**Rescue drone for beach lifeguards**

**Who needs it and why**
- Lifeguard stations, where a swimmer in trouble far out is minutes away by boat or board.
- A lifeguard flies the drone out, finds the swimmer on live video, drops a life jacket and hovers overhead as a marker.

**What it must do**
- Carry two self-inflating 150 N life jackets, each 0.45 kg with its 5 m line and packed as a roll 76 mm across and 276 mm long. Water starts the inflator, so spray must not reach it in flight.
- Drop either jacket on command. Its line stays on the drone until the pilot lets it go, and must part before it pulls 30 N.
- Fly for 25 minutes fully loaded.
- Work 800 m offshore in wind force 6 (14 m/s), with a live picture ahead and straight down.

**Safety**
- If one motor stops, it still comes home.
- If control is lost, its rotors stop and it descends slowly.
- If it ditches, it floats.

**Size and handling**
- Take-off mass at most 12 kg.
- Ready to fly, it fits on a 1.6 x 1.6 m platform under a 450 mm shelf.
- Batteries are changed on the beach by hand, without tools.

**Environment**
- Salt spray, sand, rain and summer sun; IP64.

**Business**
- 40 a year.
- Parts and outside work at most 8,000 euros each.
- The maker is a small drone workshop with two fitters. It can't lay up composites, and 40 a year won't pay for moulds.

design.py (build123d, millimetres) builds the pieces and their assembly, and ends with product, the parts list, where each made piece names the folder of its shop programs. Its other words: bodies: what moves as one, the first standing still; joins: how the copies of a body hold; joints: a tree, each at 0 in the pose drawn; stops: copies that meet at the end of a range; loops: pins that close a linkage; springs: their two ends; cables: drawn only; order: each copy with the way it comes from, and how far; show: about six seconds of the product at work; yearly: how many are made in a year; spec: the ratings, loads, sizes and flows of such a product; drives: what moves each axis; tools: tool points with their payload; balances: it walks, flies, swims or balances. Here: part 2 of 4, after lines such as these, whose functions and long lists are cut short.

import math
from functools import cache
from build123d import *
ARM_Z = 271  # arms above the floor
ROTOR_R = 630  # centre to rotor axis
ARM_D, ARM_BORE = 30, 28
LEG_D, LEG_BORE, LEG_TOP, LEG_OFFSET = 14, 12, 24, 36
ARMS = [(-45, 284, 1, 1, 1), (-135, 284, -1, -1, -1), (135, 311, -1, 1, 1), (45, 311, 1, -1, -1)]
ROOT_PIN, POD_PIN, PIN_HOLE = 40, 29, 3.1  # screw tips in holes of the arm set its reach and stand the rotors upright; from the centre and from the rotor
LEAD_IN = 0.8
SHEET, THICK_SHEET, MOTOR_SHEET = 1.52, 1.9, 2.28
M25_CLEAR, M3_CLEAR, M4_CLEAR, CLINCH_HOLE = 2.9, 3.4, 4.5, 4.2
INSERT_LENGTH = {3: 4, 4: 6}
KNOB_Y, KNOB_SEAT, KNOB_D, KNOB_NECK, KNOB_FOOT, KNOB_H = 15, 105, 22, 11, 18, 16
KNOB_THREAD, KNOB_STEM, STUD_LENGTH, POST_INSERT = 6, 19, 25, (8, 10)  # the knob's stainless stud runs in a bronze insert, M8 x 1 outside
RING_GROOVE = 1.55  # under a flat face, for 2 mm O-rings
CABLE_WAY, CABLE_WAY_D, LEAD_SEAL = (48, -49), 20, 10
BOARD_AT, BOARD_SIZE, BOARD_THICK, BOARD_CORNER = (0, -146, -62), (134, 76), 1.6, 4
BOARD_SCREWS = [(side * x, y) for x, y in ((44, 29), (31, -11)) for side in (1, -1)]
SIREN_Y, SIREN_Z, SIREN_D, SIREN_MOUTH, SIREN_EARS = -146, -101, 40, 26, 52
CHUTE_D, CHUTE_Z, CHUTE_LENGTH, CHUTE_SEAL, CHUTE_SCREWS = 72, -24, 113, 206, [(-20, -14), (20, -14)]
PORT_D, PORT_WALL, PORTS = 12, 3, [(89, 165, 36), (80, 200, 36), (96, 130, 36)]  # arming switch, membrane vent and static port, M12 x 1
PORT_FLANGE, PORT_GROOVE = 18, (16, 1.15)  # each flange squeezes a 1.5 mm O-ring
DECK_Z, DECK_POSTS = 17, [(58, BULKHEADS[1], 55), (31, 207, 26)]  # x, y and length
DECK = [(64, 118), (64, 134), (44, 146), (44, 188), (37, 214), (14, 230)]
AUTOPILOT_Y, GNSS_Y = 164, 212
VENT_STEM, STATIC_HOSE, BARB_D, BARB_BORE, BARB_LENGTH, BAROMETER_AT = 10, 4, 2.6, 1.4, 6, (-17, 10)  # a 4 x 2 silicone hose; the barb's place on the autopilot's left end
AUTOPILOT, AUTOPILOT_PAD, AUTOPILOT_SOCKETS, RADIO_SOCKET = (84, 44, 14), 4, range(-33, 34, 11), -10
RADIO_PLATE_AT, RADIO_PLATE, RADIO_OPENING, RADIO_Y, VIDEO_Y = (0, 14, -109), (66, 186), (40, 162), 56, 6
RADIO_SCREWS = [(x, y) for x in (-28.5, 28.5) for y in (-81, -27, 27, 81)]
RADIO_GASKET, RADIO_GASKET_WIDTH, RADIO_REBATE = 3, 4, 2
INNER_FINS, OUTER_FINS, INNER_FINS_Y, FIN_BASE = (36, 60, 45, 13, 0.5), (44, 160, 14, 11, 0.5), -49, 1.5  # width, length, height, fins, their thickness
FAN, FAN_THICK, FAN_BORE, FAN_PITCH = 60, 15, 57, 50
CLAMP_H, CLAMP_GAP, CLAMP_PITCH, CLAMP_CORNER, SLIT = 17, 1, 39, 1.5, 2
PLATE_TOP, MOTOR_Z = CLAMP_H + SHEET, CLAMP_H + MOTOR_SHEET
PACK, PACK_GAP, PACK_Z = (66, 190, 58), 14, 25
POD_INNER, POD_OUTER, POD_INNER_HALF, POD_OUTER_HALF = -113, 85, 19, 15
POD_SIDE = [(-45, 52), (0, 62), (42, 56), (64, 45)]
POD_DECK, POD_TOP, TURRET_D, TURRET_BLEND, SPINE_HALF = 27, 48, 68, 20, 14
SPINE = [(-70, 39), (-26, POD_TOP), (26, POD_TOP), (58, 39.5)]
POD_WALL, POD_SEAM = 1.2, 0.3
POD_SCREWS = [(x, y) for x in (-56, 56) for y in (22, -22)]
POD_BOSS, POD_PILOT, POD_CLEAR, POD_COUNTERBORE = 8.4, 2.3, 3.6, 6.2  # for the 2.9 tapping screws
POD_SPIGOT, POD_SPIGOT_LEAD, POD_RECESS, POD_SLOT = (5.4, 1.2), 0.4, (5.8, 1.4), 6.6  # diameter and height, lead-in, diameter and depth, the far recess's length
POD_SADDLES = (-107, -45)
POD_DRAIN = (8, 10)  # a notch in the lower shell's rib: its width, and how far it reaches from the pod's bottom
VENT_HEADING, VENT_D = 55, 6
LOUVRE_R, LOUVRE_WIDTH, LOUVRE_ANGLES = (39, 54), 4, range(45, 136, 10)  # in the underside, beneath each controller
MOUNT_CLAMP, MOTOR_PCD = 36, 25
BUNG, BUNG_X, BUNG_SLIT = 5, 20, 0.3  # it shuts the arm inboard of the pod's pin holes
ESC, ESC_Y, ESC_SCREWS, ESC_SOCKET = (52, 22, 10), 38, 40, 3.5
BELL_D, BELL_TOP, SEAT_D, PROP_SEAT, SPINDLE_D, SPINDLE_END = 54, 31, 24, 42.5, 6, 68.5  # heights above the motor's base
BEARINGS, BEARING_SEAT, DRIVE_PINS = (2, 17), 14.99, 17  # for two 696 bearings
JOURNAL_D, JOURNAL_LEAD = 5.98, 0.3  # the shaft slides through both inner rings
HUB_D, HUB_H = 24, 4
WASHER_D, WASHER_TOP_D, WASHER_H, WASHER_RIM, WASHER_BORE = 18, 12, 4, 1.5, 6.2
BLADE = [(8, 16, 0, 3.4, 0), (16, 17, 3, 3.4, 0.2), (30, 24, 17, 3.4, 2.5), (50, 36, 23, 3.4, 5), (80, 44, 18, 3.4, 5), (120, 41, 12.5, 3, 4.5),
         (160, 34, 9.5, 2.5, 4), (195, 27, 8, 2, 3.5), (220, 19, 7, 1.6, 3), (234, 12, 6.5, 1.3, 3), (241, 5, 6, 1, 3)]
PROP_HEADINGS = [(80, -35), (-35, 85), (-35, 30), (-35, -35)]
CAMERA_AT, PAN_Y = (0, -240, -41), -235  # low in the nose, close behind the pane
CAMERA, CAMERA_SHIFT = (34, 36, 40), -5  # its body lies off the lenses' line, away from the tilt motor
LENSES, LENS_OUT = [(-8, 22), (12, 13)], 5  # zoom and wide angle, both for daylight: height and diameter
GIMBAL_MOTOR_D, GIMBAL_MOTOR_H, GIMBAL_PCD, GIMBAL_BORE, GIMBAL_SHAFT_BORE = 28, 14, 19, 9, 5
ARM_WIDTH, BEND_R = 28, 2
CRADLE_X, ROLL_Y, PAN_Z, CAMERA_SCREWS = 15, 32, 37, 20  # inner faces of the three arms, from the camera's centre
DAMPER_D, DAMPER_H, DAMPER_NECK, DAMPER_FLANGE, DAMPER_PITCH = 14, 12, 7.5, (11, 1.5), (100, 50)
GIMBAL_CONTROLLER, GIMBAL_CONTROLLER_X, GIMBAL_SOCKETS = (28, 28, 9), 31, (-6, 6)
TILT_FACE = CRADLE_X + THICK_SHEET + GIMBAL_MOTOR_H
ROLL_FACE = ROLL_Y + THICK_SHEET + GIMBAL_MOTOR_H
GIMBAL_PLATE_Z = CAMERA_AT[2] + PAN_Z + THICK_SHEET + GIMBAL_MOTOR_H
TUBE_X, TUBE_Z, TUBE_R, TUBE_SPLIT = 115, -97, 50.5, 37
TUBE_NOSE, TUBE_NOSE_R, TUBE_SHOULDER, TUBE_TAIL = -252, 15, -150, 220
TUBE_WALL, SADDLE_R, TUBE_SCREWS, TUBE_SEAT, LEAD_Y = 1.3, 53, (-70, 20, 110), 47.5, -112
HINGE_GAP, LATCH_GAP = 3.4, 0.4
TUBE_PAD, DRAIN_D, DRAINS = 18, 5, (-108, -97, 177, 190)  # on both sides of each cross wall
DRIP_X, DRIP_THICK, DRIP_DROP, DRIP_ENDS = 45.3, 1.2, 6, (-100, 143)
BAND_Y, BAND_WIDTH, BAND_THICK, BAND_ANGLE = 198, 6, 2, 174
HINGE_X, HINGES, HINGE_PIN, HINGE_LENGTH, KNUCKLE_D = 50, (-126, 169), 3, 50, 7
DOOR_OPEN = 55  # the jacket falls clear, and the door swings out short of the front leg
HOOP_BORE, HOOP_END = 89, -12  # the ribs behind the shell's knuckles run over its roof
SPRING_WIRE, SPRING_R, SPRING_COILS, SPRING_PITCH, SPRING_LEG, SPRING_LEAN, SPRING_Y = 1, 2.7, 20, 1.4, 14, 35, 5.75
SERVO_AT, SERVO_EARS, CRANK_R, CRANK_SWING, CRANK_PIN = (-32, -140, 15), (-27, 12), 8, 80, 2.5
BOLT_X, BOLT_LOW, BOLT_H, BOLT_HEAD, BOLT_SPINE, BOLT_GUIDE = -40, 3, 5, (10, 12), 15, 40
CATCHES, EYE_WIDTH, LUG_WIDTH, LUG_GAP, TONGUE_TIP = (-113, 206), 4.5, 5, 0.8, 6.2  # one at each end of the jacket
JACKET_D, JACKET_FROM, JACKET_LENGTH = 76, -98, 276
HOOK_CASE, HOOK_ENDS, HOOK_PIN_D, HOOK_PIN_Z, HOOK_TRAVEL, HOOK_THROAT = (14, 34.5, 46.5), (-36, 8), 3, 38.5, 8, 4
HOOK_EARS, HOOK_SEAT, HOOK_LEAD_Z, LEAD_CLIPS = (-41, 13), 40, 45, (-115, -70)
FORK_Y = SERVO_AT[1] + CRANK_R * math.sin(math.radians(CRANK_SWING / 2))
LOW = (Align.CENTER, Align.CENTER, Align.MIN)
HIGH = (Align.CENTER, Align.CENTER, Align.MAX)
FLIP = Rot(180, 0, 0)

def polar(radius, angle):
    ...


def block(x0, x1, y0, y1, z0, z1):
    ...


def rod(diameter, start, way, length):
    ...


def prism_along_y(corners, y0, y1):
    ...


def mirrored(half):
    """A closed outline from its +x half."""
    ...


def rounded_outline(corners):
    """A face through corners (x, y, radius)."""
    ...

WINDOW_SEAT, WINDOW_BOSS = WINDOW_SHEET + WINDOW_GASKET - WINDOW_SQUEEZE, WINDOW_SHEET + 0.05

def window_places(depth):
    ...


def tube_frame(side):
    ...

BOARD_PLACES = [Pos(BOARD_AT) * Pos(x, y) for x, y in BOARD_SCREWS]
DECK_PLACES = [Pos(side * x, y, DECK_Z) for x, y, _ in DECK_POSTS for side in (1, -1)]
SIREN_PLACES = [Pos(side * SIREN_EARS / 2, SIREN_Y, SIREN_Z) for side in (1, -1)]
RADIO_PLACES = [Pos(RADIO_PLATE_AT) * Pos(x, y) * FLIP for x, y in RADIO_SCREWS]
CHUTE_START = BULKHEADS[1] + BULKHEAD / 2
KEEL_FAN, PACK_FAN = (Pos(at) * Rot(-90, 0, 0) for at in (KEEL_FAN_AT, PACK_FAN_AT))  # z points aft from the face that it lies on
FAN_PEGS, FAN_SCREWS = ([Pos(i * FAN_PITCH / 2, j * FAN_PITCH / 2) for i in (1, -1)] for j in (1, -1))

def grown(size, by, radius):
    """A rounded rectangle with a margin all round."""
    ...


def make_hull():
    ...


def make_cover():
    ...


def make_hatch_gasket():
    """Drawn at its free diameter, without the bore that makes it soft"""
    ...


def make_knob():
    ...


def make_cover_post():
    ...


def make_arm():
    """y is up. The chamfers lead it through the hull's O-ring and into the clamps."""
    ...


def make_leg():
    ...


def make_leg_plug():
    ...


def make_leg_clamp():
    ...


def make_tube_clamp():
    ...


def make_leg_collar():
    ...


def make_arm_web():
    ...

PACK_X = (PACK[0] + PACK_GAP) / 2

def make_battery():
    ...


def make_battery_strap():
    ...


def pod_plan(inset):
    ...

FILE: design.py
@cache
def pod_body(inset):
    """The upper half: a turret round the motor that blends into a curved spine, on a band."""
    inner, outer = POD_INNER + inset, POD_OUTER - inset
    spine = [(x, z - inset) for x, z in SPINE]
    with BuildPart() as body:
        with BuildSketch() as crest:
            Circle(TURRET_D / 2 - inset)
            Rectangle(260, 2 * (SPINE_HALF - inset))
            fillet([v for v in crest.vertices() if abs(v.X) < TURRET_D and abs(v.Y) > 1], TURRET_BLEND + inset)
        extrude(amount=POD_TOP + 1)
        with BuildSketch(Plane.XZ):
            with BuildLine():
                ThreePointArc((inner, POD_DECK - inset), *spine[:2])
                Line(*spine[1:3])
                ThreePointArc(*spine[2:], (outer, POD_DECK - inset))
                Polyline((outer, POD_DECK - inset), (outer, 10), (inner, 10), (inner, POD_DECK - inset))
            make_face()
        extrude(amount=TURRET_D, both=True, mode=Mode.INTERSECT)
        extrude(pod_plan(inset), amount=POD_DECK - inset, dir=(0, 0, 1))
    return body.part


VENT_PLACES = [Plane((POD_SIDE[-1][0], side * POD_SIDE[-1][1], 0), z_dir=polar(1, side * VENT_HEADING)).location for side in (1, -1)]
POD_SCREW_SEAT, MOTOR_PLATE_END = 4, MOUNT_CLAMP + 5


def pod_shell(upper):
    with BuildPart() as shell:
        add(pod_body(0))
        add(pod_body(POD_WALL), mode=Mode.SUBTRACT)
        # two saddles grip the arm
        for x in POD_SADDLES:
            add(block(x - 1, x + 1, -70, 70, 0, 19) & pod_body(POD_WALL / 2))
        # a lug and a rib at the motor plate's ends keep the pod from sliding, two pads on it from turning
        stop = MOTOR_PLATE_END + 0.3
        add(block(POD_SADDLES[1], -stop, -8, 8, ARM_D / 2 + 0.5, 19))
        rib = block(stop, stop + 2, -20, 20, ARM_D / 2 + 0.5, POD_TOP)
        if not upper:  # the spine's outer end drains under the rib, to the bell's opening
            rib -= block(stop - 1, stop + 3, -POD_DRAIN[0] / 2, POD_DRAIN[0] / 2, POD_TOP - POD_DRAIN[1], POD_TOP + 1)
        add(rib & pod_body(POD_WALL / 2))
        with Locations((0, 0, POD_DECK - POD_WALL / 2)):
            with GridLocations(0, TURRET_D + 4, 1, 2):
                Box(16, 2, POD_DECK - POD_WALL / 2 - MOTOR_Z, align=HIGH)
        with Locations(POD_SCREWS):
            Cylinder(POD_BOSS / 2, POD_DECK - POD_WALL / 2, align=LOW)
        add(block(-130, 100, -70, 70, -1, POD_SEAM / 2) - [rod(POD_BOSS, (x, y, -2), (0, 0, 1), 4) for x, y in POD_SCREWS], mode=Mode.SUBTRACT)
        with Locations([(x, y, POD_SCREW_SEAT if upper else 12) for x, y in POD_SCREWS]):
            Cylinder(POD_COUNTERBORE / 2, 30, align=LOW, mode=Mode.SUBTRACT)
        # spigots on two opposite lower bosses locate the upper shell: one in a round recess, the other in a slot that points at it
        near, far = POD_SCREWS[0], POD_SCREWS[-1]
        if upper:
            with BuildSketch():
                with Locations(near):
                    Circle(POD_RECESS[0] / 2)
                with Locations(far):
                    SlotOverall(POD_SLOT, POD_RECESS[0], rotation=math.degrees(math.atan2(far[1], far[0])))
            extrude(amount=POD_RECESS[1], mode=Mode.SUBTRACT)
        else:
            with Locations([(x, -y) for x, y in (near, far)]):
                Cylinder(POD_SPIGOT[0] / 2, POD_SPIGOT[1], align=HIGH)
            chamfer(shell.edges().group_by(Axis.Z)[0], POD_SPIGOT_LEAD)
        with Locations(POD_SCREWS):
            Cylinder((POD_CLEAR if upper else POD_PILOT) / 2, 60, mode=Mode.SUBTRACT)
        add(rod(ARM_D, (POD_INNER - 1, 0, 0), (1, 0, 0), 80), mode=Mode.SUBTRACT)
        with Locations((0, 0, POD_DECK)):
            Cylinder(BELL_D / 2 + 2, 30, align=LOW, mode=Mode.SUBTRACT)
        with Locations(VENT_PLACES):
            Cylinder(VENT_D / 2, 10, mode=Mode.SUBTRACT)
        if not upper:  # the wash enters round the upper bell, passes the controllers, and leaves by slots that also drain the pod
            with BuildSketch(Plane.XY.offset(POD_DECK)):
                with Locations([Rot(0, 0, side * angle) * Pos(sum(LOUVRE_R) / 2, 0) for angle in LOUVRE_ANGLES for side in (1, -1)]):
                    SlotOverall(LOUVRE_R[1] - LOUVRE_R[0], LOUVRE_WIDTH)
            extrude(amount=2 * POD_WALL, both=True, mode=Mode.SUBTRACT)
    return shell.part


def make_upper_pod_shell():
    return pod_shell(True)


def make_lower_pod_shell():
    return pod_shell(False)


def make_pod_vent():
    with BuildPart() as vent:
        with BuildSketch(Plane.XZ):
            neck, inside = VENT_D / 2 + 0.1, -POD_WALL - 0.3
            Polygon((1.2, 0.8), (3.6, 0.8), (4, 0.05), (neck, 0.05), (neck, inside), (4, inside), (3.4, inside - 1), (1.2, inside - 1), align=None)
        revolve(axis=Axis.Z)
    return vent.part


MOTOR_SCREWS = [polar(MOTOR_PCD / 2, angle) for angle in (45, 135, 225, 315)]
MOUNT_BOLTS = [(-MOUNT_CLAMP, CLAMP_PITCH / 2), (MOUNT_CLAMP, CLAMP_PITCH / 2)]
ESC_HOLES = [(side * ESC_SCREWS / 2, ESC_Y) for side in (1, -1)]


def motor_plate_outline():
    end, side, wing = MOTOR_PLATE_END, CLAMP_PITCH / 2 + 5, ESC[0] / 2 - 1
    half = [(10, -ESC_Y - 1, 3), (18, -side, 4), (end, -side, 3), (end, side, 3), (wing, side, 2), (wing, ESC_Y + 6, 3)]
    with BuildSketch() as plate:
        add(rounded_outline(mirrored(half)))
        Circle(6.5, mode=Mode.SUBTRACT)
        with Locations(MOTOR_SCREWS, ESC_HOLES, [(x, -y) for x, y in MOUNT_BOLTS]):
            Circle(M3_CLEAR / 2, mode=Mode.SUBTRACT)
        with Locations(MOUNT_BOLTS, (POD_PIN, 0)):
            Circle(CLINCH_HOLE / 2, mode=Mode.SUBTRACT)
        with Locations((-24, 0)):
            SlotOverall(28, 12, rotation=90, mode=Mode.SUBTRACT)
        with Locations([(22, side * 10) for side in (1, -1)]):
            Circle(5, mode=Mode.SUBTRACT)
        with GridLocations(0, 48, 1, 2):
            SlotOverall(20, 12, mode=Mode.SUBTRACT)
    return plate.sketch


def make_motor_plate():
    with BuildPart() as plate:
        extrude(motor_plate_outline(), amount=MOTOR_SHEET, dir=(0, 0, 1))
    return plate.part


# one controller's leads in the arm (across, up, diameter, colour); the other's lie opposite
ARM_LEADS = [(5, 7, 3.2, "red"), (7.5, 1, 3.2, "black"), (5, -5, 2.6, "white")]


def bung_outline():
    """Each lead is laid in through a slit, so that the harness keeps its plugs; the arm's bore presses the slits shut."""
    with BuildSketch() as bung:
        Circle(ARM_BORE / 2 + 0.9)
        for across, up, diameter, _ in ARM_LEADS:
            with PolarLocations(math.hypot(across, up), 2, math.degrees(math.atan2(up, across))):
                Circle(diameter / 2 - 0.15, mode=Mode.SUBTRACT)
                Rectangle(ARM_BORE / 2, BUNG_SLIT, align=(Align.MIN, Align.CENTER), mode=Mode.SUBTRACT)
    return bung.sketch


def make_arm_bung():
    with BuildPart() as bung:
        extrude(bung_outline(), amount=BUNG)
    return bung.part


def make_speed_controller():
    with BuildPart() as esc:
        Box(*ESC, align=HIGH)
        fillet(esc.edges().filter_by(Axis.Z), 2)
        with Locations((0, 0, -ESC[2])):  # cooling fins
            with GridLocations(0, 4, 1, 5):
                Box(40, 1.5, 3, align=HIGH)
        with GridLocations(ESC_SCREWS, 0, 2, 1):
            Cylinder(1.5, 6, align=HIGH, mode=Mode.SUBTRACT)
        # sealed, keyed sockets: supply and signal in one end, the three phases in the other
        with Locations((ESC[0] / 2, 0, -5)):
            Box(2 * ESC_SOCKET, 17, 6, mode=Mode.SUBTRACT)
        with Locations((-ESC[0] / 2, 3, -6.5)):
            Box(2 * ESC_SOCKET, 12, 4.5, mode=Mode.SUBTRACT)
    return esc.part


def make_motor_stator():
    """Base, bearing tube and twelve laminated teeth."""
    with BuildPart() as stator:
        Cylinder(25, 5, align=LOW)
        with PolarLocations(18.5, 4):
            Box(7, 14, 12, mode=Mode.SUBTRACT)
        with Locations(MOTOR_SCREWS):
            Hole(1.5)
        Cylinder(9.5, BEARINGS[1] + 5, align=LOW)
        with BuildSketch(Plane.XY.offset(11)):
            Circle(22)
            Circle(20.5, mode=Mode.SUBTRACT)
            with PolarLocations(21, 12, 15):
                Rectangle(4, 2, mode=Mode.SUBTRACT)
            Circle(12)
            with PolarLocations(16, 12):
                Rectangle(10, 3)
        extrude(amount=10)
        Hole(6.5)
        Cylinder(BEARING_SEAT / 2, BEARINGS[0] + 5, align=LOW, mode=Mode.SUBTRACT)
        with Locations((0, 0, BEARINGS[1])):
            Cylinder(BEARING_SEAT / 2, 6, align=LOW, mode=Mode.SUBTRACT)
    return stator.part


def make_motor_winding():
    with BuildPart() as winding:
        with PolarLocations(16.4, 12):
            with Locations((0, 0, 16)):
                Box(7.2, 6.2, 15)
                Box(8, 3, 10, mode=Mode.SUBTRACT)
        with BuildSketch(Plane.XY.offset(7.5)):  # the links between the coils
            Circle(15)
            Circle(13.5, mode=Mode.SUBTRACT)
        extrude(amount=1.5)
    return winding.part


def make_motor_bell():
    """Bell with fourteen magnets, shaft, propeller seat and drive pins."""
    outside, shaft, journal, top = BELL_D / 2, SPINDLE_D / 2, JOURNAL_D / 2, BEARINGS[1] + 5
    with BuildPart() as bell:
        with BuildSketch(Plane.XZ):
            Polygon((0, -0.4), (journal - JOURNAL_LEAD, -0.4), (journal, JOURNAL_LEAD - 0.4), (journal, 1.25), (2.5, 1.25), (2.5, BEARINGS[0]), (journal, BEARINGS[0]),
                    (journal, top), (4.3, top), (4.3, top + 2), (9, 28.5),
                    (outside - 2, 28.5), (outside - 2, 6), (outside, 6), (outside, BELL_TOP - 1), (outside - 1, BELL_TOP), (SEAT_D / 2, BELL_TOP), (SEAT_D / 2, PROP_SEAT),
                    (shaft, PROP_SEAT), (shaft, SPINDLE_END - 0.7), (shaft - 0.7, SPINDLE_END), (0, SPINDLE_END), align=None)
        revolve(axis=Axis.Z)
        with BuildSketch(Plane.XY.offset(27)):
            with PolarLocations(18.5, 6):
                SlotOverall(14, 8, rotation=90)
        extrude(amount=6, mode=Mode.SUBTRACT)
        with PolarLocations(24, 14):
            with Locations((0, 0, 16)):
                Box(3, 8, 11)
        with Locations((0, 0, PROP_SEAT)):
            with GridLocations(0, DRIVE_PINS, 1, 2):
                Cylinder(1.5, HUB_H - 1, align=LOW)
    return bell.part


def blade_section(radius, chord, pitch, thickness, rise, hand):
    """A cambered aerofoil whose leading edge faces the way that it turns."""
    along, up = polar(1, pitch)
    camber = 0.05 * chord * min(pitch / 6, 1)

    def point(forward, high):
        return radius, hand * (forward * chord * along - high * up), HUB_H / 2 + rise + forward * chord * up + high * along

    nose, tail = point(0.5, 0), point(-0.5, 0)
    back = Edge.make_bezier(nose, point(0.5, 0.7 * thickness), point(0, camber * 1.5 + 0.6 * thickness), tail)
    face = Edge.make_bezier(tail, point(0, camber * 1.5 - 0.6 * thickness), point(0.5, -0.6 * thickness), nose)
    return Wire([back, face])


def propeller(hand):
    blade = Solid.make_loft([blade_section(*row, hand) for row in BLADE])
    with BuildPart() as prop:
        Cylinder(HUB_D / 2, HUB_H, align=LOW)
        with PolarLocations(0, 2):
            add(blade)
        Cylinder(SPINDLE_D / 2 + 0.03, 20, mode=Mode.SUBTRACT)
        with GridLocations(0, DRIVE_PINS, 1, 2):
            Cylinder(1.55, 20, mode=Mode.SUBTRACT)
    return prop.part


def make_propeller_ccw():
    return propeller(1)


def make_propeller_cw():
    return propeller(-1)


def make_propeller_washer():
    with BuildPart() as washer:
        with BuildSketch(Plane.XZ):
            Polygon((WASHER_BORE / 2, 0), (WASHER_D / 2, 0), (WASHER_D / 2, WASHER_RIM), (WASHER_TOP_D / 2, WASHER_H), (WASHER_BORE / 2, WASHER_H), align=None)
        revolve(axis=Axis.Z)
    return washer.part


# ================================================================ jacket tubes (the left one; the right one is its mirror image)
@cache
def tube_body(inset):
    corners = [(0, TUBE_NOSE, 0), (TUBE_NOSE_R, TUBE_NOSE, 18), (TUBE_R, TUBE_SHOULDER, 50), (TUBE_R, TUBE_TAIL, 12), (0, TUBE_TAIL, 0)]
    outline = rounded_outline(mirrored(corners[1:-1])).face()
    with BuildPart() as body:
        with BuildSketch():
            add(Face(outline.outer_wire().offset_2d(-inset)) if inset else outline)
            split(bisect_by=Plane.YZ)
        revolve(axis=Axis.Y)
    return body.part


def about_hinge(radius, angle):
    x, z = polar(radius, angle)
    return HINGE_X + x, z


SPRING_WIDTH = (SPRING_COILS + 2 * SPRING_LEAN / 360) * SPRING_PITCH
KNUCKLES = [(-25, -21), (21, 25)]  # along the pin: the shell's two
DOOR_KNUCKLE = (-20.7, -9.5)


def tube_half(up):
    """Shell (up = 1) or door (up = -1), with what both have at the hinges."""
    split_line = [(-60, up * LATCH_GAP / 2), (-TUBE_R, up * LATCH_GAP / 2), (TUBE_R - 5, up * HINGE_GAP / 2), (60, up * HINGE_GAP / 2)]
    seat = Vector(*about_hinge(SPRING_R + SPRING_WIRE / 2, SPRING_LEAN))
    leg, out = Vector(*polar(1, 90 + SPRING_LEAN)), Vector(*polar(1, SPRING_LEAN))
    pad = [seat + leg * (SPRING_LEG - 5), seat + leg * (SPRING_LEG + 1), seat + leg * (SPRING_LEG + 1) + out * 6, seat + leg * (SPRING_LEG - 5) + out * 6]
    with BuildPart() as half:
        add(tube_body(0))
        add(tube_body(TUBE_WALL), mode=Mode.SUBTRACT)
        for y in HINGES:  # a rib spreads each hinge's load into the wall
            add(prism_along_y([(45, 0), (52, 0), (52, up * 37), (35, up * 37)], y + KNUCKLES[0][0] + 1, y + DOOR_KNUCKLE[1] - 0.5) & tube_body(TUBE_WALL / 2))
        add(prism_along_y([*split_line, (60, up * 60), (-60, up * 60)], -300, 300), mode=Mode.INTERSECT)
        for y in HINGES:
            add(rod(KNUCKLE_D + 0.8, (HINGE_X, y - HINGE_LENGTH / 2 - 0.3, 0), (0, 1, 0), HINGE_LENGTH + 0.6), mode=Mode.SUBTRACT)
            # the spring's leg passes through a slit and bears on a pad
            add(prism_along_y([(p.X, up * p.Y) for p in pad], y + SPRING_Y - SPRING_WIDTH / 2 - 2, y + SPRING_Y + SPRING_WIDTH / 2 + 2) & tube_body(TUBE_WALL / 2))
            for end in (1, -1):
                middle = y + SPRING_Y + end * SPRING_WIDTH / 2
                add(prism_along_y([(46, 0), (54, 0), (54, up * 9), (46, up * 9)], middle - 1, middle + 1), mode=Mode.SUBTRACT)
            for y0, y1 in KNUCKLES if up > 0 else [DOOR_KNUCKLE]:
                add(rod(KNUCKLE_D, (HINGE_X, y + y0, 0), (0, 1, 0), y1 - y0))
                add(prism_along_y([(HINGE_X - 3, 0), (HINGE_X + 1, 0), (HINGE_X, up * 6), (HINGE_X - 2, up * 8), (HINGE_X - 5.5, up * 8), (HINGE_X - 5.5, up * 2)], y + y0, y + y1))
            # two heels meet when the door is open
            heel = [about_hinge(KNUCKLE_D / 2 + 0.4 if up > 0 else 2, up * DOOR_OPEN / 2), about_hinge(6.5, up * DOOR_OPEN / 2), (HINGE_X - 1, up * 9), (HINGE_X - 1, up * 4.1),
                    about_hinge(KNUCKLE_D / 2 + 0.6 if up > 0 else 2, up * 70)]
            add(prism_along_y(heel, y + DOOR_KNUCKLE[0], y + DOOR_KNUCKLE[1]))
            add(rod(HINGE_PIN + 0.3 if up > 0 else HINGE_PIN + 0.5, (HINGE_X, y - HINGE_LENGTH / 2 - 0.2, 0), (0, 1, 0), HINGE_LENGTH + 0.4), mode=Mode.SUBTRACT)
    return half.part


def bolt_way(y0, y1, beside, below, above):
    """A slot for a tongue of the bolt, with a lead-in all round each mouth."""
    with BuildPart() as slot:
        for y, flare in ((y0, LEAD_IN), (y0 + LEAD_IN, 0), (y1 - LEAD_IN, 0), (y1, LEAD_IN)):
            with BuildSketch(Plane.XZ.offset(-y)):
                with Locations((BOLT_X, BOLT_LOW + (BOLT_H + above - below) / 2)):
                    Rectangle(THICK_SHEET + 2 * (beside + flare), BOLT_H + below + above + 2 * flare)
        loft(ruled=True)
    return slot.part


LUG_REACH = EYE_WIDTH / 2 + LUG_GAP + LUG_WIDTH
LATCH_EYES = [(y - EYE_WIDTH / 2, y + EYE_WIDTH / 2) for y in CATCHES]
LATCH_LUGS = [(start, start + LUG_WIDTH) for y in CATCHES for start in (y - LUG_REACH, y + LUG_REACH - LUG_WIDTH)]
SERVO_SCREWS = [(SERVO_AT[0] + 17, SERVO_AT[1] + y) for y in SERVO_EARS]
TETHER_Y, TETHER_RING = JACKET_FROM + JACKET_LENGTH / 2, (6.8, 1.6)  # bore and wire
TETHER_RING_Z = HOOK_PIN_Z + (HOOK_PIN_D - TETHER_RING[0]) / 2
UPRIGHT = Rot(0, TUBE_SPLIT, 0) * Pos(0, TETHER_Y)  # the hook's frame in the shell


@cache
def make_left_tube_shell():
    inside = tube_body(TUBE_WALL / 2)
    with BuildPart() as shell:
        add(tube_half(1))
        # a rib from each knuckle carries the spring's thrust and the blow on the heel over the roof
        for y0, y1 in [(y + start, y + end) for y in HINGES for start, end in KNUCKLES]:
            add((block(HOOP_END, TUBE_R, y0, y1, KNUCKLE_D / 2, TUBE_R) & inside) - rod(HOOP_BORE, (0, y0 - 1, 0), (0, 1, 0), y1 - y0 + 2))
        # pads that lie in the hull's saddle
        for y in TUBE_SCREWS:
            add(rod(TUBE_PAD, (0, y, TUBE_SEAT), (0, 0, 1), 10) & rod(2 * SADDLE_R, (0, y - TUBE_PAD, 0), (0, 1, 0), 2 * TUBE_PAD))
        with Locations([(0, y, TUBE_R) for y in TUBE_SCREWS]):
            Cylinder(M4_CLEAR / 2, 12, mode=Mode.SUBTRACT)
        with Locations((0, LEAD_Y, TUBE_R)):
            Cylinder(LEAD_SEAL / 2, 12, mode=Mode.SUBTRACT)
        # a lip behind the hinge gap turns rain and spray down the door's wall, to the drains
        lip = [(DRIP_X, TUBE_R), (DRIP_X, -DRIP_DROP), (DRIP_X + DRIP_THICK, -DRIP_DROP), (DRIP_X + DRIP_THICK, 10), (TUBE_R, 10)]
        add(prism_along_y(lip, *DRIP_ENDS) & inside)
        # a lug on each side of each eye, a fork that steadies the bolt's spine, and posts for the servo
        for y0, y1 in LATCH_LUGS:
            add(block(-60, BOLT_X + 4, y0, y1, 0.6, BOLT_LOW + BOLT_H + 3) & inside)
            add(bolt_way(y0, y1, 0.3, 0.2, 0.4), mode=Mode.SUBTRACT)
        spine, fork = BOLT_LOW + BOLT_SPINE, (BOLT_GUIDE - LUG_WIDTH / 2, BOLT_GUIDE + LUG_WIDTH / 2)
        add(block(-60, BOLT_X + 3.5, *fork, spine + 1.5, TUBE_R) & inside)
        add(block(BOLT_X - THICK_SHEET / 2 - 0.5, BOLT_X + THICK_SHEET / 2 + 0.5, *fork, spine, spine + BOLT_H + 0.6), mode=Mode.SUBTRACT)
        (x, front), (_, back) = SERVO_SCREWS
        add(block(x - 0.8, x + 0.8, front, back, SERVO_AT[2] + 6, TUBE_R) & inside)
        for x, y in SERVO_SCREWS:
            add(rod(7, (x, y, SERVO_AT[2] + 1), (0, 0, 1), 40) & inside)
            add(rod(1.75, (x, y, SERVO_AT[2]), (0, 0, 1), 9), mode=Mode.SUBTRACT)
        # posts for the hook, and clips that keep its lead under the roof
        for y in HOOK_EARS:
            add(UPRIGHT * rod(7, (0, y, HOOK_SEAT), (0, 0, 1), 15) & inside)
            add(UPRIGHT * rod(1.75, (0, y, HOOK_SEAT), (0, 0, 1), 8.5), mode=Mode.SUBTRACT)
        for y in LEAD_CLIPS:
            add(UPRIGHT * block(-2.5, 2.5, y - 2, y + 2, HOOK_LEAD_Z - 2.5, TUBE_R) & inside)
            add([UPRIGHT * cut for cut in (rod(2.6, (0, y - 3, HOOK_LEAD_Z), (0, 1, 0), 6), block(-0.8, 0.8, y - 3, y + 3, HOOK_SEAT, HOOK_LEAD_Z))], mode=Mode.SUBTRACT)
    return shell.part

@cache
def make_left_tube_door():
    top = BOLT_LOW + BOLT_H + 3
    with BuildPart() as door:
        add(tube_half(-1))
        # the two eyes that the bolt holds
        eye = [(BOLT_X + 4, top), (BOLT_X - 4.5, top), (BOLT_X - 4.5, -1), (-52, -3), (-52, -24), (BOLT_X - 2, -24), (BOLT_X + 4, -4)]
        for y0, y1 in LATCH_EYES:
            add(prism_along_y(eye, y0, y1) & tube_body(TUBE_WALL / 2))
            add(bolt_way(y0, y1, 0.8, 0.8, 0.1), mode=Mode.SUBTRACT)
        # two cross walls keep the jacket out of the catches; water drains off at either, nose up or nose down
        for y in (JACKET_FROM - 4.5, JACKET_FROM + JACKET_LENGTH + 3):
            add(block(-TUBE_R, 42, y, y + 1.5, -TUBE_R, -1) & tube_body(TUBE_WALL / 2))
        with Locations([Rot(0, TUBE_SPLIT, 0) * Pos(0, y, -TUBE_R) for y in DRAINS]):
            Cylinder(DRAIN_D / 2, 6, mode=Mode.SUBTRACT)
    return door.part


def make_right_tube_shell():
    with BuildPart() as shell:
        add(make_left_tube_shell())
        mirror(about=Plane.YZ, mode=Mode.REPLACE)
    return shell.part


def make_right_tube_door():
    with BuildPart() as door:
        add(make_left_tube_door())
        mirror(about=Plane.YZ, mode=Mode.REPLACE)
    return door.part


def make_tube_band():
    with BuildPart() as band:
        with BuildSketch(Plane.XY.rotated((0, BAND_ANGLE / 2 - 90, 0))):
            with Locations((TUBE_R + BAND_THICK / 2, 0)):
                Rectangle(BAND_THICK, BAND_WIDTH)
        revolve(axis=Axis((0, 0, 0), (0, -1, 0)), revolution_arc=BAND_ANGLE)
    return band.part


def spring_leg(end):
    """Root and way of the upper (end = 1) or lower leg; the coil's axis is y."""
    x, z = polar(SPRING_R, end * SPRING_LEAN)
    way_x, way_z = polar(1, end * (90 + SPRING_LEAN))
    return Vector(x, -end * SPRING_WIDTH / 2, z), Vector(way_x, 0, way_z)


def make_door_spring():
    with BuildPart() as spring:
        with BuildSketch(Plane.XZ):
            Circle(SPRING_R + SPRING_WIRE / 2 + 0.02)
            Circle(SPRING_R - SPRING_WIRE / 2 - 0.02, mode=Mode.SUBTRACT)
        extrude(amount=(SPRING_WIDTH + SPRING_WIRE) / 2 + 0.02, both=True)
        for end in (1, -1):
            add(rod(SPRING_WIRE, *spring_leg(end), SPRING_LEG))
    return spring.part


def bolt_outline():
    """x runs aft from the fork that the servo's crank pin works in. A spine passes over the jacket to the rear tongue."""
    head, high, fork = BOLT_HEAD[0] / 2, BOLT_HEAD[1], CRANK_PIN / 2 + 0.1
    top, leg = BOLT_SPINE + BOLT_H, CATCHES[1] - LUG_REACH - 1 - FORK_Y
    front, rear = ([(tip, 0, 0.8), (tip, BOLT_H - 1.5, 0.8), (tip - 3, BOLT_H, 2)] for tip in (y + TONGUE_TIP - FORK_Y for y in CATCHES))
    return rounded_outline([(fork, 0, 0), *front, (head, BOLT_H, 1), (head, BOLT_SPINE, 2), (leg - 6, BOLT_SPINE, 2), (leg - 6, 0, 2), *rear, (leg, BOLT_H, 0.8), (leg, top, 3),
                            (head - 2, top, 3), (-head, high, 2), (-head, 0, 1), (-fork, 0, 0), (-fork, high - 3.5, 1), (fork, high - 3.5, 1)])


def make_latch_bolt():
    with BuildPart() as bolt:
        extrude(bolt_outline(), amount=THICK_SHEET / 2, both=True)
    return bolt.part


def make_servo_case():
    """Its output points to -x; flat ears at half thickness."""
    with BuildPart() as case:
        add(block(0, 34, -22.5, 7.5, -5, 5))
        fillet(case.edges().filter_by(Axis.X), 1.5)
        with BuildSketch():
            with Locations((17, sum(SERVO_EARS) / 2)):
                SlotCenterToCenter(SERVO_EARS[1] - SERVO_EARS[0], 8, rotation=90)
            with Locations([(17, y) for y in SERVO_EARS]):
                Circle(1.25, mode=Mode.SUBTRACT)
        extrude(amount=1, both=True)
        add(rod(5.1, (0, 0, 0), (1, 0, 0), 8), mode=Mode.SUBTRACT)
    return case.part


def make_servo_horn():
    """Output shaft along z, with the horn and its crank pin along x."""
    with BuildPart() as horn:
        with Locations((0, 0, -7.8)):
            Cylinder(2.5, 11, align=LOW)
        with BuildSketch(Plane.XY.offset(3)):
            Circle(4.2)
            with Locations((CRANK_R / 2, 0)):
                SlotCenterToCenter(CRANK_R, 5)
        extrude(amount=2.5)
        with Locations((CRANK_R, 0, 5.5)):
            Cylinder(CRANK_PIN / 2, 4.5, align=LOW)
    return horn.part


def make_hook_case():
    """A servo and a pin in one sealed case, with a throat for the ring."""
    wide, low, high = HOOK_CASE
    with BuildPart() as case:
        add(block(-wide / 2, wide / 2, *HOOK_ENDS, low, high))
        fillet(case.edges().filter_by(Axis.Y), 1.5)
        with BuildSketch(Plane.XY.offset(HOOK_SEAT)):
            with Locations((0, sum(HOOK_EARS) / 2)):
                SlotCenterToCenter(HOOK_EARS[1] - HOOK_EARS[0], 7, rotation=90)
            with Locations([(0, y) for y in HOOK_EARS]):
                Circle(1.25, mode=Mode.SUBTRACT)
        extrude(amount=-2)
        add(block(-wide, wide, -HOOK_THROAT / 2, HOOK_THROAT / 2, low, high - 3.5), mode=Mode.SUBTRACT)
        add(rod(HOOK_PIN_D + 0.1, (0, 6, HOOK_PIN_Z), (0, -1, 0), 21 + HOOK_TRAVEL), mode=Mode.SUBTRACT)
    return case.part


def make_hook_pin():
    with BuildPart() as pin:
        add(rod(HOOK_PIN_D, (0, 5, HOOK_PIN_Z), (0, -1, 0), 19))
        chamfer(pin.edges().filter_by(GeomType.CIRCLE), 0.4)
    return pin.part


INFLATOR_Z, INFLATOR_LENGTH, CYLINDER_D, CYLINDER_LENGTH = 17, 70, 25, 125
HANK = (14, 7, 120)


def make_life_jacket():
    """Rolled about z, with a fold in which inflator, cylinder and tether lie; it is packed fold upward, under the shell's roof."""
    with BuildPart() as jacket:
        Cylinder(JACKET_D / 2, JACKET_LENGTH, align=LOW)
        fillet(jacket.edges().filter_by(GeomType.CIRCLE), 12)
        add(rod(CYLINDER_D + 1, (0, INFLATOR_Z, 30), (0, 0, 1), INFLATOR_LENGTH + CYLINDER_LENGTH + 4), mode=Mode.SUBTRACT)
        add(block(-8, 8, INFLATOR_Z, JACKET_D, 30, 34 + INFLATOR_LENGTH + CYLINDER_LENGTH), mode=Mode.SUBTRACT)
    return jacket.part


def make_tether_hank():
    """Five metres of braid, laid in figures of eight so that they run out freely"""
    with BuildPart() as hank:
        Box(*HANK, align=(Align.CENTER, Align.MIN, Align.MIN))
        fillet(hank.edges().filter_by(Axis.Z), 3)
    return hank.part


def make_inflator():
    with BuildPart() as inflator:
        Cylinder(CYLINDER_D / 2 + 0.5, INFLATOR_LENGTH, align=LOW)
        with Locations((0, 0, INFLATOR_LENGTH)):  # 1/2-20 UNF
            Cylinder(6.35, 12, align=HIGH, mode=Mode.SUBTRACT)
        for z in (12, 24):  # water reaches the soluble plug here
            add(rod(7, (0, 6, z), (0, 1, 0), 10), mode=Mode.SUBTRACT)
    return inflator.part


def make_gas_cylinder():
    with BuildPart() as cylinder:
        Cylinder(CYLINDER_D / 2, CYLINDER_LENGTH, align=LOW)
        fillet(cylinder.edges().sort_by(Axis.Z)[-1], 11)
        chamfer(cylinder.edges().sort_by(Axis.Z)[0], 5)
        Cylinder(6.35, 11, align=HIGH)
    return cylinder.part


# ================================================================ gimbal
GIMBAL_SCREWS = [polar(GIMBAL_PCD / 2, angle) for angle in (0, 120, 240)]
# the pan and roll arms each join two motors' faces, the cradle a motor's and the camera's: the lengths of their legs from the inside corner to the middle of each face
PAN_ARM = (CAMERA_AT[1] + ROLL_FACE - PAN_Y, PAN_Z)
ROLL_ARM = (TILT_FACE, ROLL_Y)
CRADLE = (CAMERA[2] / 2, CRADLE_X - CAMERA_SHIFT)
CAMERA_HOLES = [(0, side * CAMERA_SCREWS / 2) for side in (1, -1)]
CAMERA_THREADS = [(CAMERA_SHIFT + x, y, -CAMERA[2] / 2) for x, y in CAMERA_HOLES]


def gimbal_arm(legs, second_holes=GIMBAL_SCREWS):
    """An angle with round ends. Its inside corner is the y axis; one leg lies along x, the other along z."""
    with BuildPart() as arm:
        for plane, length, holes, way in ((Plane.XY, legs[0], GIMBAL_SCREWS, -1), (Plane((0, 0, 0), (0, 0, 1), (-1, 0, 0)), legs[1], second_holes, 1)):
            with BuildSketch(plane):
                with Locations((BEND_R, 0)):
                    Rectangle(length - BEND_R, ARM_WIDTH, align=(Align.MIN, Align.CENTER))
                with Locations((length, 0)):
                    Circle(ARM_WIDTH / 2)
                    Circle(GIMBAL_BORE / 2, mode=Mode.SUBTRACT)
                    with Locations(holes):
                        Circle(M25_CLEAR / 2, mode=Mode.SUBTRACT)
            extrude(amount=way * THICK_SHEET)
        with BuildSketch(Plane.XZ):
            with Locations((BEND_R, BEND_R)):
                Circle(BEND_R + THICK_SHEET)
                Circle(BEND_R, mode=Mode.SUBTRACT)
                Rectangle(10, 10, align=(Align.MAX, Align.MAX), mode=Mode.INTERSECT)
        extrude(amount=ARM_WIDTH / 2, both=True)
    return arm.part


def make_pan_arm():
    return gimbal_arm(PAN_ARM)


def make_roll_arm():
    return gimbal_arm(ROLL_ARM)


def make_camera_cradle():
    return gimbal_arm(CRADLE, CAMERA_HOLES)


def gimbal_plate_outline():
    with BuildSketch() as plate:
        RectangleRounded(DAMPER_PITCH[0] + DAMPER_D, DAMPER_PITCH[1] + DAMPER_D, DAMPER_D / 2)
        with GridLocations(*DAMPER_PITCH, 2, 2):
            Circle(DAMPER_NECK / 2, mode=Mode.SUBTRACT)
        with Locations((-GIMBAL_CONTROLLER_X, 0)):
            RectangleRounded(26, 34, 6, mode=Mode.SUBTRACT)
        with GridLocations(0, DAMPER_PITCH[1] - 2, 1, 2):
            SlotOverall(DAMPER_PITCH[0] - 24, 8, mode=Mode.SUBTRACT)
        Circle(GIMBAL_BORE / 2, mode=Mode.SUBTRACT)
        with Locations([(Rot(0, 0, -90) * Pos(x, y)).position for x, y in GIMBAL_SCREWS]):
            Circle(M25_CLEAR / 2, mode=Mode.SUBTRACT)
    return plate.sketch


def make_gimbal_plate():
    with BuildPart() as plate:
        extrude(gimbal_plate_outline(), amount=THICK_SHEET)
    return plate.part


def make_gimbal_stator():
    """z = 0 is its mounting face; the rotor's lies GIMBAL_MOTOR_H above."""
    with BuildPart() as stator:
        Cylinder(GIMBAL_MOTOR_D / 2, 5.5, align=LOW)
        Cylinder(5, 9, align=LOW)
        Cylinder(GIMBAL_BORE / 2 - 0.1, THICK_SHEET, align=HIGH)  # pilot
        Hole(3.53)
        with Locations(GIMBAL_SCREWS):
            Cylinder(1.25, 4.5, align=LOW, mode=Mode.SUBTRACT)
    return stator.part


def make_gimbal_rotor():
    with BuildPart() as rotor:
        with BuildSketch(Plane.XZ):
            bore, pilot, outside, top = GIMBAL_SHAFT_BORE / 2, GIMBAL_BORE / 2 - 0.1, GIMBAL_MOTOR_D / 2, GIMBAL_MOTOR_H
            Polygon((bore, 0.5), (3.5, 0.5), (3.5, 9.05), (12, 9.05), (12, 6), (outside, 6), (outside, top), (pilot, top), (pilot, top + THICK_SHEET),
                    (bore, top + THICK_SHEET), align=None)
        revolve(axis=Axis.Z)
        with Locations([(x, y, GIMBAL_MOTOR_H) for x, y in GIMBAL_SCREWS]):
            Cylinder(1.25, 4.2, align=HIGH, mode=Mode.SUBTRACT)
    return rotor.part


def make_damper_ball():
    """Hollow, with a neck and a flange at each end that are drawn through shelf and plate; as high as it stands under load."""
    neck, (flange, lip), middle = DAMPER_NECK / 2, (DAMPER_FLANGE[0] / 2, DAMPER_FLANGE[1]), DAMPER_H / 2
    bore, end = neck - 1.5, -THICK_SHEET - lip
    with BuildPart() as ball:
        with BuildSketch(Plane.XZ):
            with BuildLine():
                lower = [(bore, 1.2), (bore, end), (flange - 1, end), (flange, -THICK_SHEET - 0.5), (flange, -THICK_SHEET), (neck, -THICK_SHEET), (neck, 0), (flange - 0.5, 0)]
                upper = [(r, DAMPER_H - z) for r, z in lower]
                Polyline(*lower)
                Polyline(*upper)
                ThreePointArc(lower[-1], (DAMPER_D / 2, middle), upper[-1])
                ThreePointArc(lower[0], (DAMPER_D / 2 - 1.2, middle), upper[0])
            make_face()
        revolve(axis=Axis.Z)
    return ball.part


def make_camera():
    """The origin lies on the tilt axis, on the lenses' line."""
    with BuildPart() as camera:
        with Locations((CAMERA_SHIFT, 0)):
            Box(*CAMERA)
        fillet(camera.edges().filter_by(Axis.X), 5)
        for z, diameter in LENSES:
            add(rod(diameter, (0, 0, z), (0, -1, 0), CAMERA[1] / 2 + LENS_OUT))
            add(rod(diameter - 4, (0, 1.5 - CAMERA[1] / 2 - LENS_OUT, z), (0, -1, 0), 2), mode=Mode.SUBTRACT)
        with Locations(CAMERA_THREADS):
            Cylinder(1.25, 4.5, align=LOW, mode=Mode.SUBTRACT)
    return camera.part


# ================================================================ electronics and safety units
def make_power_board():
    with BuildPart() as board:
        with BuildSketch():
            RectangleRounded(*BOARD_SIZE, BOARD_CORNER)
            with Locations(BOARD_SCREWS):
                Circle(1.6, mode=Mode.SUBTRACT)
        extrude(amount=BOARD_THICK)
    return board.part


def deck_outline():
    """Over the parachute, with a window under the autopilot and under the satellite receiver."""
    with BuildSketch() as deck:
        add(rounded_outline(mirrored([(x, y, 4) for x, y in DECK])))
        with Locations([(side * x, y) for x, y, _ in DECK_POSTS for side in (1, -1)]):
            Circle(M3_CLEAR / 2, mode=Mode.SUBTRACT)
        with Locations((0, AUTOPILOT_Y)):
            RectangleRounded(AUTOPILOT[0] - 28, AUTOPILOT[1] - 20, 6, mode=Mode.SUBTRACT)
        with Locations((0, GNSS_Y - 4)):
            Circle(13, mode=Mode.SUBTRACT)
    return deck.sketch


def make_avionics_deck():
    with BuildPart() as deck:
        extrude(deck_outline(), amount=SHEET, dir=(0, 0, 1))
    return deck.part


def cased_unit(length, width, high, sockets):
    """A box with a row of sockets in its top."""
    with BuildPart() as unit:
        Box(length, width, high, align=LOW)
        fillet(unit.edges().filter_by(Axis.Z), 3)
        with Locations([(x, 0, high) for x in sockets]):
            Box(9, 5, 6, mode=Mode.SUBTRACT)
    return unit.part


def make_autopilot():
    with BuildPart() as autopilot:
        add(cased_unit(*AUTOPILOT, AUTOPILOT_SOCKETS))
        with BuildSketch(Plane.YZ.offset(AUTOPILOT[0] / 2)):  # the barometer's barb
            with Locations(BAROMETER_AT):
                Circle(BARB_D / 2)
                Circle(BARB_BORE / 2, mode=Mode.SUBTRACT)
        extrude(amount=BARB_LENGTH)
    return autopilot.part


def make_gimbal_controller():
    return cased_unit(*GIMBAL_CONTROLLER, GIMBAL_SOCKETS)


def autopilot_pad_outline():
    with BuildSketch() as pad:
        RectangleRounded(AUTOPILOT[0] - 8, AUTOPILOT[1] - 6, 4)
        RectangleRounded(AUTOPILOT[0] - 34, AUTOPILOT[1] - 26, 4, mode=Mode.SUBTRACT)
    return pad.sketch


def make_autopilot_pad():
    with BuildPart() as pad:
        extrude(autopilot_pad_outline(), amount=AUTOPILOT_PAD)
    return pad.part


RADIO, VIDEO = (40, 28, 11), (40, 36, 14)


def radio_unit(length, width, high):
    with BuildPart() as radio:
        add(cased_unit(length, width, high, [RADIO_SOCKET]))
        with Locations((length / 4, 0, high)):  # stub antenna
            Cylinder(3, 48, align=LOW)
    return radio.part


def make_radio_receiver():
    return radio_unit(*RADIO)


def make_video_transmitter():
    return radio_unit(*VIDEO)


def radio_plate_outline():
    with BuildSketch() as plate:
        add(grown(RADIO_PLATE, 0, 5))
        with Locations(RADIO_SCREWS):
            Circle(M3_CLEAR / 2, mode=Mode.SUBTRACT)
    return plate.sketch


def make_radio_plate():
    with BuildPart() as plate:
        extrude(radio_plate_outline(), amount=SHEET)
    return plate.part


def radio_gasket_outline():
    with BuildSketch() as gasket:
        add(grown(RADIO_OPENING, RADIO_GASKET_WIDTH + 0.5, 5))
        add(grown(RADIO_OPENING, 0.5, 5), mode=Mode.SUBTRACT)
    return gasket.sketch


def make_radio_gasket():
    """Drawn at its free thickness."""
    with BuildPart() as gasket:
        extrude(radio_gasket_outline(), amount=RADIO_GASKET)
    return gasket.part


def heat_sink(width, length, high, count, thick):
    with BuildPart() as sink:
        Box(width, length, FIN_BASE, align=LOW)
        with GridLocations((width - thick) / (count - 1), 0, count, 1):
            Box(thick, length, high, align=LOW)
    return sink.part


def make_inner_heat_sink():
    return heat_sink(*INNER_FINS)


def make_outer_heat_sink():
    return heat_sink(*OUTER_FINS)


def make_fan():
    """With a finger guard moulded into each face; its impeller is drawn standing, in one with the frame"""
    with BuildPart() as fan:
        with BuildSketch():
            RectangleRounded(FAN, FAN, 4)
            Circle(FAN_BORE / 2, mode=Mode.SUBTRACT)
            with Locations(FAN_PEGS, FAN_SCREWS):
                Circle(M3_CLEAR / 2, mode=Mode.SUBTRACT)
            Circle(12)
        extrude(amount=FAN_THICK)
        with BuildSketch(Plane.XY, Plane.XY.offset(FAN_THICK - 1.2)):
            Circle(20.5)
            Circle(19.5, mode=Mode.SUBTRACT)
            with PolarLocations(0, 2, angular_range=180):
                Rectangle(FAN - 1, 2)
        extrude(amount=1.2)
        with Locations([Rot(0, 0, 360 * k / 7) * Pos(19, 0, FAN_THICK / 2) * Rot(40, 0, 0) for k in range(7)]):
            Box(16, 13, 0.8)
    return fan.part


def make_satellite_receiver():
    with BuildPart() as receiver:
        Cylinder(25, 14, align=LOW)
        fillet(receiver.edges().sort_by(Axis.Z)[-1], 6)
    return receiver.part


def make_siren():
    with BuildPart() as siren:
        Cylinder(SIREN_D / 2, 24, align=LOW)
        with BuildSketch():
            SlotCenterToCenter(SIREN_EARS, 10)
            with GridLocations(SIREN_EARS, 0, 2, 1):
                Circle(M3_CLEAR / 2, mode=Mode.SUBTRACT)
        extrude(amount=3)
        Cone(SIREN_MOUTH / 2 - 1, 4, 10, align=LOW, mode=Mode.SUBTRACT)
    return siren.part


def make_parachute():
    """A sealed launcher. The bridle leaves it at the lid's rim, so the opening shock passes it by."""
    with BuildPart() as canister:
        Cylinder(CHUTE_D / 2, CHUTE_LENGTH, align=LOW)
        chamfer(canister.edges().filter_by(GeomType.CIRCLE), 1.5)
        with Locations([(x, -z) for x, z in CHUTE_SCREWS]):
            Cylinder(2, 9, align=LOW, mode=Mode.SUBTRACT)
    return canister.part


def make_arming_switch():
    with BuildPart() as switch:
        Cylinder(PORT_FLANGE / 2, 1.5, align=LOW)
        Cylinder(4.5, 3, align=LOW)
        Cylinder(PORT_D / 2, 18, align=HIGH)
    return switch.part


def make_hull_vent():
    with BuildPart() as vent:
        Cylinder(PORT_FLANGE / 2, 4, align=LOW)
        fillet(vent.edges().sort_by(Axis.Z)[-1], 1.5)
        Cylinder(PORT_D / 2, VENT_STEM, align=HIGH)
        with Locations((0, 0, 1)):
            Cylinder(3.5, 12, align=HIGH, mode=Mode.SUBTRACT)
    return vent.part


def make_static_port():
    """A membrane vent whose stem ends in a barb."""
    with BuildPart() as port:
        add(make_hull_vent())
        with Locations((0, 0, -VENT_STEM)):
            Cylinder(PORT_D / 2, 2, align=LOW)
            Cylinder(BARB_D / 2, BARB_LENGTH, align=HIGH)
            Cylinder(BARB_BORE / 2, 2 * BARB_LENGTH, mode=Mode.SUBTRACT)
    return port.part


def make_lead_seal():
    with BuildPart() as seal:
        Cylinder(LEAD_SEAL / 2 + 0.5, 5, align=LOW)
        Hole(1.4)
    return seal.part


# ================================================================ standard parts
def hex_socket(across, depth, top):
    with BuildPart() as socket:
        with BuildSketch(Plane.XY.offset(top)):
            RegularPolygon(across / 2, 6, major_radius=False)
        extrude(amount=-depth)
    return socket.part


@cache
def cap_screw(d, length):
    """ISO 4762"""
    head, key = {3: (5.5, 2.5), 4: (7, 3)}[d]
    with BuildPart() as screw:
        Cylinder(head / 2, d, align=LOW)
        Cylinder(d / 2, length, align=HIGH)
        add(hex_socket(key, 0.55 * d, d), mode=Mode.SUBTRACT)
    return screw.part


@cache
def button_screw(d, length):
    """ISO 7380"""
    head, high, key = {2.5: (4.7, 1.4, 1.5), 3: (5.7, 1.65, 2), 4: (7.6, 2.2, 2.5)}[d]
    with BuildPart() as screw:
        with BuildSketch(Plane.XZ):
            Polygon((0, -length), (d / 2, -length), (d / 2, 0), (head / 2, 0), (head / 2, 0.15 * high), (0.4 * head, 0.6 * high), (0.65 * key, high), (0, high), align=None)
        revolve(axis=Axis.Z)
        add(hex_socket(key, 0.6 * high, high), mode=Mode.SUBTRACT)
    return screw.part


@cache
def tapping_screw(d, length):
    head, high = {2.2: (4.2, 1.8), 2.9: (5.5, 2.4)}[d]
    with BuildPart() as screw:
        with BuildSketch(Plane.XZ):
            Polygon((0, -length), (0.1 * d, -length), (d / 2, 0.8 * d - length), (d / 2, 0), (head / 2, 0), (head / 2, 0.55 * high), (0.33 * head, high), (0, high), align=None)
        revolve(axis=Axis.Z)
        with Locations((0, 0, high)):
            with PolarLocations(0, 2, angular_range=180):
                Box(0.5 * head, 0.6, high, mode=Mode.SUBTRACT)
    return screw.part


@cache
def ring(outside, bore, z0, z1):
    with BuildPart() as part:
        with Locations((0, 0, z0)):
            Cylinder(outside / 2, z1 - z0, align=LOW)
        Hole(bore / 2)
    return part.part


def insert(d):
    return ring(d + 1, d, -INSERT_LENGTH[d], 0)


@cache
def o_ring(bore, cord):
    with BuildPart() as part:
        Torus((bore + cord) / 2, cord / 2)
    return part.part


def make_clinch_nut():
    with BuildPart() as nut:
        Cylinder(3.15, 1.5, align=LOW)
        Cylinder(CLINCH_HOLE / 2, 0.9, align=HIGH)
        Hole(1.5)
    return nut.part


def make_propeller_nut():
    with BuildPart() as nut:
        with BuildSketch():
            RegularPolygon(5, 6, major_radius=False)
        extrude(amount=5.2)
        with Locations((0, 0, 5.2)):
            Cone(4.7, 4, 1.8, align=LOW)
        Hole(SPINDLE_D / 2)
    return nut.part


def make_port_nut():
    with BuildPart() as nut:
        with BuildSketch():
            RegularPolygon(9, 6, major_radius=False)
        extrude(amount=6)
        Hole(PORT_D / 2)
    return nut.part


def make_shaft_clip():
    with BuildPart() as clip:
        add(ring(11, 5, 0, 0.7))
        add(block(0, 6, -2.1, 2.1, -1, 1), mode=Mode.SUBTRACT)
    return clip.part


def dowel(d, length):
    """ISO 2338"""
    with BuildPart() as pin:
        Cylinder(d / 2, length, align=LOW)
        chamfer(pin.edges().filter_by(GeomType.CIRCLE), 0.3)
    return pin.part


def make_knob_stud():
    """ISO 4026"""
    with BuildPart() as stud:
        Cylinder(KNOB_THREAD / 2, STUD_LENGTH, align=HIGH)
        chamfer(stud.edges().sort_by(Axis.Z)[0], 0.6)
        add(hex_socket(3, 3.5, 0), mode=Mode.SUBTRACT)
    return stud.part


# ================================================================ where everything stands
def frame(origin, x, z):
    return Plane(origin, x_dir=x, z_dir=z).location


BODY = Pos(0, 0, ARM_Z)
ALONG_X, ALONG_Y = Rot(0, 90, 0), Rot(-90, 0, 0)
ARM_FRAMES = [BODY * Rot(0, 0, arm[0]) for arm in ARMS]
PODS = [arm * Pos(ROTOR_R, 0, 0) for arm in ARM_FRAMES]
POD_HALVES = [pod * half for pod in PODS for half in (Pos(), FLIP)]  # upper, lower
MOTORS = [half * Pos(0, 0, MOTOR_Z) for half in POD_HALVES]
SENSES = [arm[4] * level for arm in ARMS for level in (1, -1)]  # 1: anticlockwise from above
BELLS = [motor * Rot(0, 0, level * (heading - arm[0])) for k, (arm, pair) in enumerate(zip(ARMS, PROP_HEADINGS))
         for motor, level, heading in zip(MOTORS[2 * k:], (1, -1), pair)]
PROPS = [bell * Pos(0, 0, PROP_SEAT) * (Pos(0, 0, HUB_H) * FLIP if k % 2 else Pos()) for k, bell in enumerate(BELLS)]  # all blow downward
BRACKETS = [place * Pos(arm[1], 0, 0) * Rot(0, 0, 90 - 90 * arm[2]) for place, arm in zip(ARM_FRAMES, ARMS)]  # +y is toward the leg
LEGS = [bracket * Pos(0, LEG_OFFSET, 0) for bracket in BRACKETS]
COLLARS = [bracket * Pos(0, CLAMP_H, z) for bracket in BRACKETS for z in (CLAMP_PITCH / 2, -CLAMP_PITCH / 2)]
ROUND_ARM = frame((0, 0, 0), (0, 1, 0), (1, 0, 0))
CLAMP_BEHIND, CLAMP_IN_FRONT = frame((0, 0, 0), (0, 0, -1), (1, 0, 0)), frame((0, 0, 0), (0, 0, 1), (1, 0, 0))
PAIR = (CLAMP_PITCH / 2, -CLAMP_PITCH / 2)

EYE = BODY * Pos(CAMERA_AT)
PAN_AXIS = PAN_Y - CAMERA_AT[1]
# a motor's frame lies on its stator's face, with z toward the rotor
GIMBAL_STATORS = [EYE * frame((0, PAN_AXIS, GIMBAL_PLATE_Z - CAMERA_AT[2]), (0, -1, 0), (0, 0, -1)),
                  EYE * frame((0, ROLL_FACE, 0), (0, 0, -1), (0, -1, 0)),
                  EYE * frame((TILT_FACE, 0, 0), (0, -1, 0), (-1, 0, 0))]
GIMBAL_ROTORS = [stator * Rot(0, 0, turn) for stator, turn in zip(GIMBAL_STATORS, (0, -90, 90))]
PAN_ARM_AT = EYE * frame((0, ROLL_FACE, PAN_Z), (0, -1, 0), (0, 0, -1))
ROLL_ARM_AT = EYE * frame((TILT_FACE, ROLL_Y, 0), (-1, 0, 0), (0, -1, 0))
CRADLE_AT = EYE * frame((CRADLE_X, 0, -CAMERA[2] / 2), (0, 0, 1), (-1, 0, 0))

SIDES = (1, -1)  # left, right
TUBES = [BODY * tube_frame(side) for side in SIDES]
TURNED = {1: Pos(), -1: Rot(0, 180, 0)}
SERVOS = [tube * Pos(side * SERVO_AT[0], *SERVO_AT[1:]) * TURNED[side] for tube, side in zip(TUBES, SIDES)]
CRANK_WAY = (0, math.sin(math.radians(CRANK_SWING / 2)), -math.cos(math.radians(CRANK_SWING / 2)))
HORNS = [tube * frame((side * SERVO_AT[0], *SERVO_AT[1:]), CRANK_WAY, (-side, 0, 0)) for tube, side in zip(TUBES, SIDES)]
BOLTS = [tube * frame((side * BOLT_X, FORK_Y, BOLT_LOW), (0, 1, 0), (1, 0, 0)) for tube, side in zip(TUBES, SIDES)]
SPRINGS = [tube * Pos(side * HINGE_X, y + SPRING_Y, 0) * Rot(0, 0, 90 - 90 * side) for tube, side in zip(TUBES, SIDES) for y in HINGES]
JACKET_Z = TUBE_Z - (TUBE_R - TUBE_WALL - JACKET_D / 2)
JACKETS = [BODY * frame((side * TUBE_X, JACKET_FROM, JACKET_Z), (-1, 0, 0), (0, 1, 0)) for side in SIDES]
PACKS = [BODY * Pos(side * PACK_X, 0, PACK_Z) for side in SIDES]
CHUTE = BODY * Pos(0, CHUTE_START, CHUTE_Z) * ALONG_Y
ON_DECK = BODY * Pos(0, 0, DECK_Z + SHEET)
AUTOPILOT_AT = ON_DECK * Pos(0, AUTOPILOT_Y, AUTOPILOT_PAD)
ON_RADIO_PLATE = BODY * Pos(RADIO_PLATE_AT)
RADIO_PLACE, VIDEO_PLACE = (ON_RADIO_PLATE * Pos(0, y) * Rot(0, 0, turn) for y, turn in ((RADIO_Y, 90), (VIDEO_Y, -90)))
FANS = [BODY * KEEL_FAN, BODY * PACK_FAN]
TETHER_HOOKS = [BODY * Pos(side * TUBE_X, TETHER_Y, TUBE_Z) for side in SIDES]
GIMBAL_CONTROLLER_AT = BODY * Pos(GIMBAL_CONTROLLER_X, PAN_Y, GIMBAL_PLATE_Z + THICK_SHEET)
SMALL_INSERTS = [*window_places(WINDOW_BOSS), *BOARD_PLACES, *SIREN_PLACES, *DECK_PLACES, *RADIO_PLACES]

if __name__ == "__main__":
    arm, arm_web, arm_bung, leg, leg_plug = make_arm(), make_arm_web(), make_arm_bung(), make_leg(), make_leg_plug()
    tube_clamp, leg_clamp, leg_collar, clinch_nut = make_tube_clamp(), make_leg_clamp(), make_leg_collar(), make_clinch_nut()
    motor_plate, controller, stator, winding, bell, shaft_clip = make_motor_plate(), make_speed_controller(), make_motor_stator(), make_motor_winding(), make_motor_bell(), make_shaft_clip()
    upper_shell, lower_shell, pod_vent = make_upper_pod_shell(), make_lower_pod_shell(), make_pod_vent()
    prop_ccw, prop_cw, prop_washer, prop_nut = make_propeller_ccw(), make_propeller_cw(), make_propeller_washer(), make_propeller_nut()
    damper, gimbal_stator, gimbal_rotor = make_damper_ball(), make_gimbal_stator(), make_gimbal_rotor()
    band, hinge_pin, door_spring, latch_bolt, servo_case, servo_horn = make_tube_band(), dowel(HINGE_PIN, HINGE_LENGTH), make_door_spring(), make_latch_bolt(), make_servo_case(), make_servo_horn()
    jacket, inflator, gas_cylinder, hank, lead_seal = make_life_jacket(), make_inflator(), make_gas_cylinder(), make_tether_hank(), make_lead_seal()
    battery, strap, port_nut, fan, hook_case, hook_pin = make_battery(), make_battery_strap(), make_port_nut(), make_fan(), make_hook_case(), make_hook_pin()

    assembly = Compound(children=[
        BODY * make_hull(),  # Hull-1
        BODY * make_cover(),  # Cover-1
        BODY * make_hatch_gasket(),  # Hatch gasket-1
        BODY * Pos(0, KNOB_Y, KNOB_SEAT) * make_knob(),  # Knob-1
        BODY * Pos(0, KNOB_Y, KNOB_SEAT - KNOB_STEM) * FLIP * make_knob_stud(),  # Knob stud-1
        BODY * Pos(0, KNOB_Y, KNOB_SEAT - RING_GROOVE / 2) * o_ring(11, 2),  # Knob seal-1
        BODY * Pos(0, KNOB_Y, PLATE_TOP) * make_cover_post(),  # Cover post-1
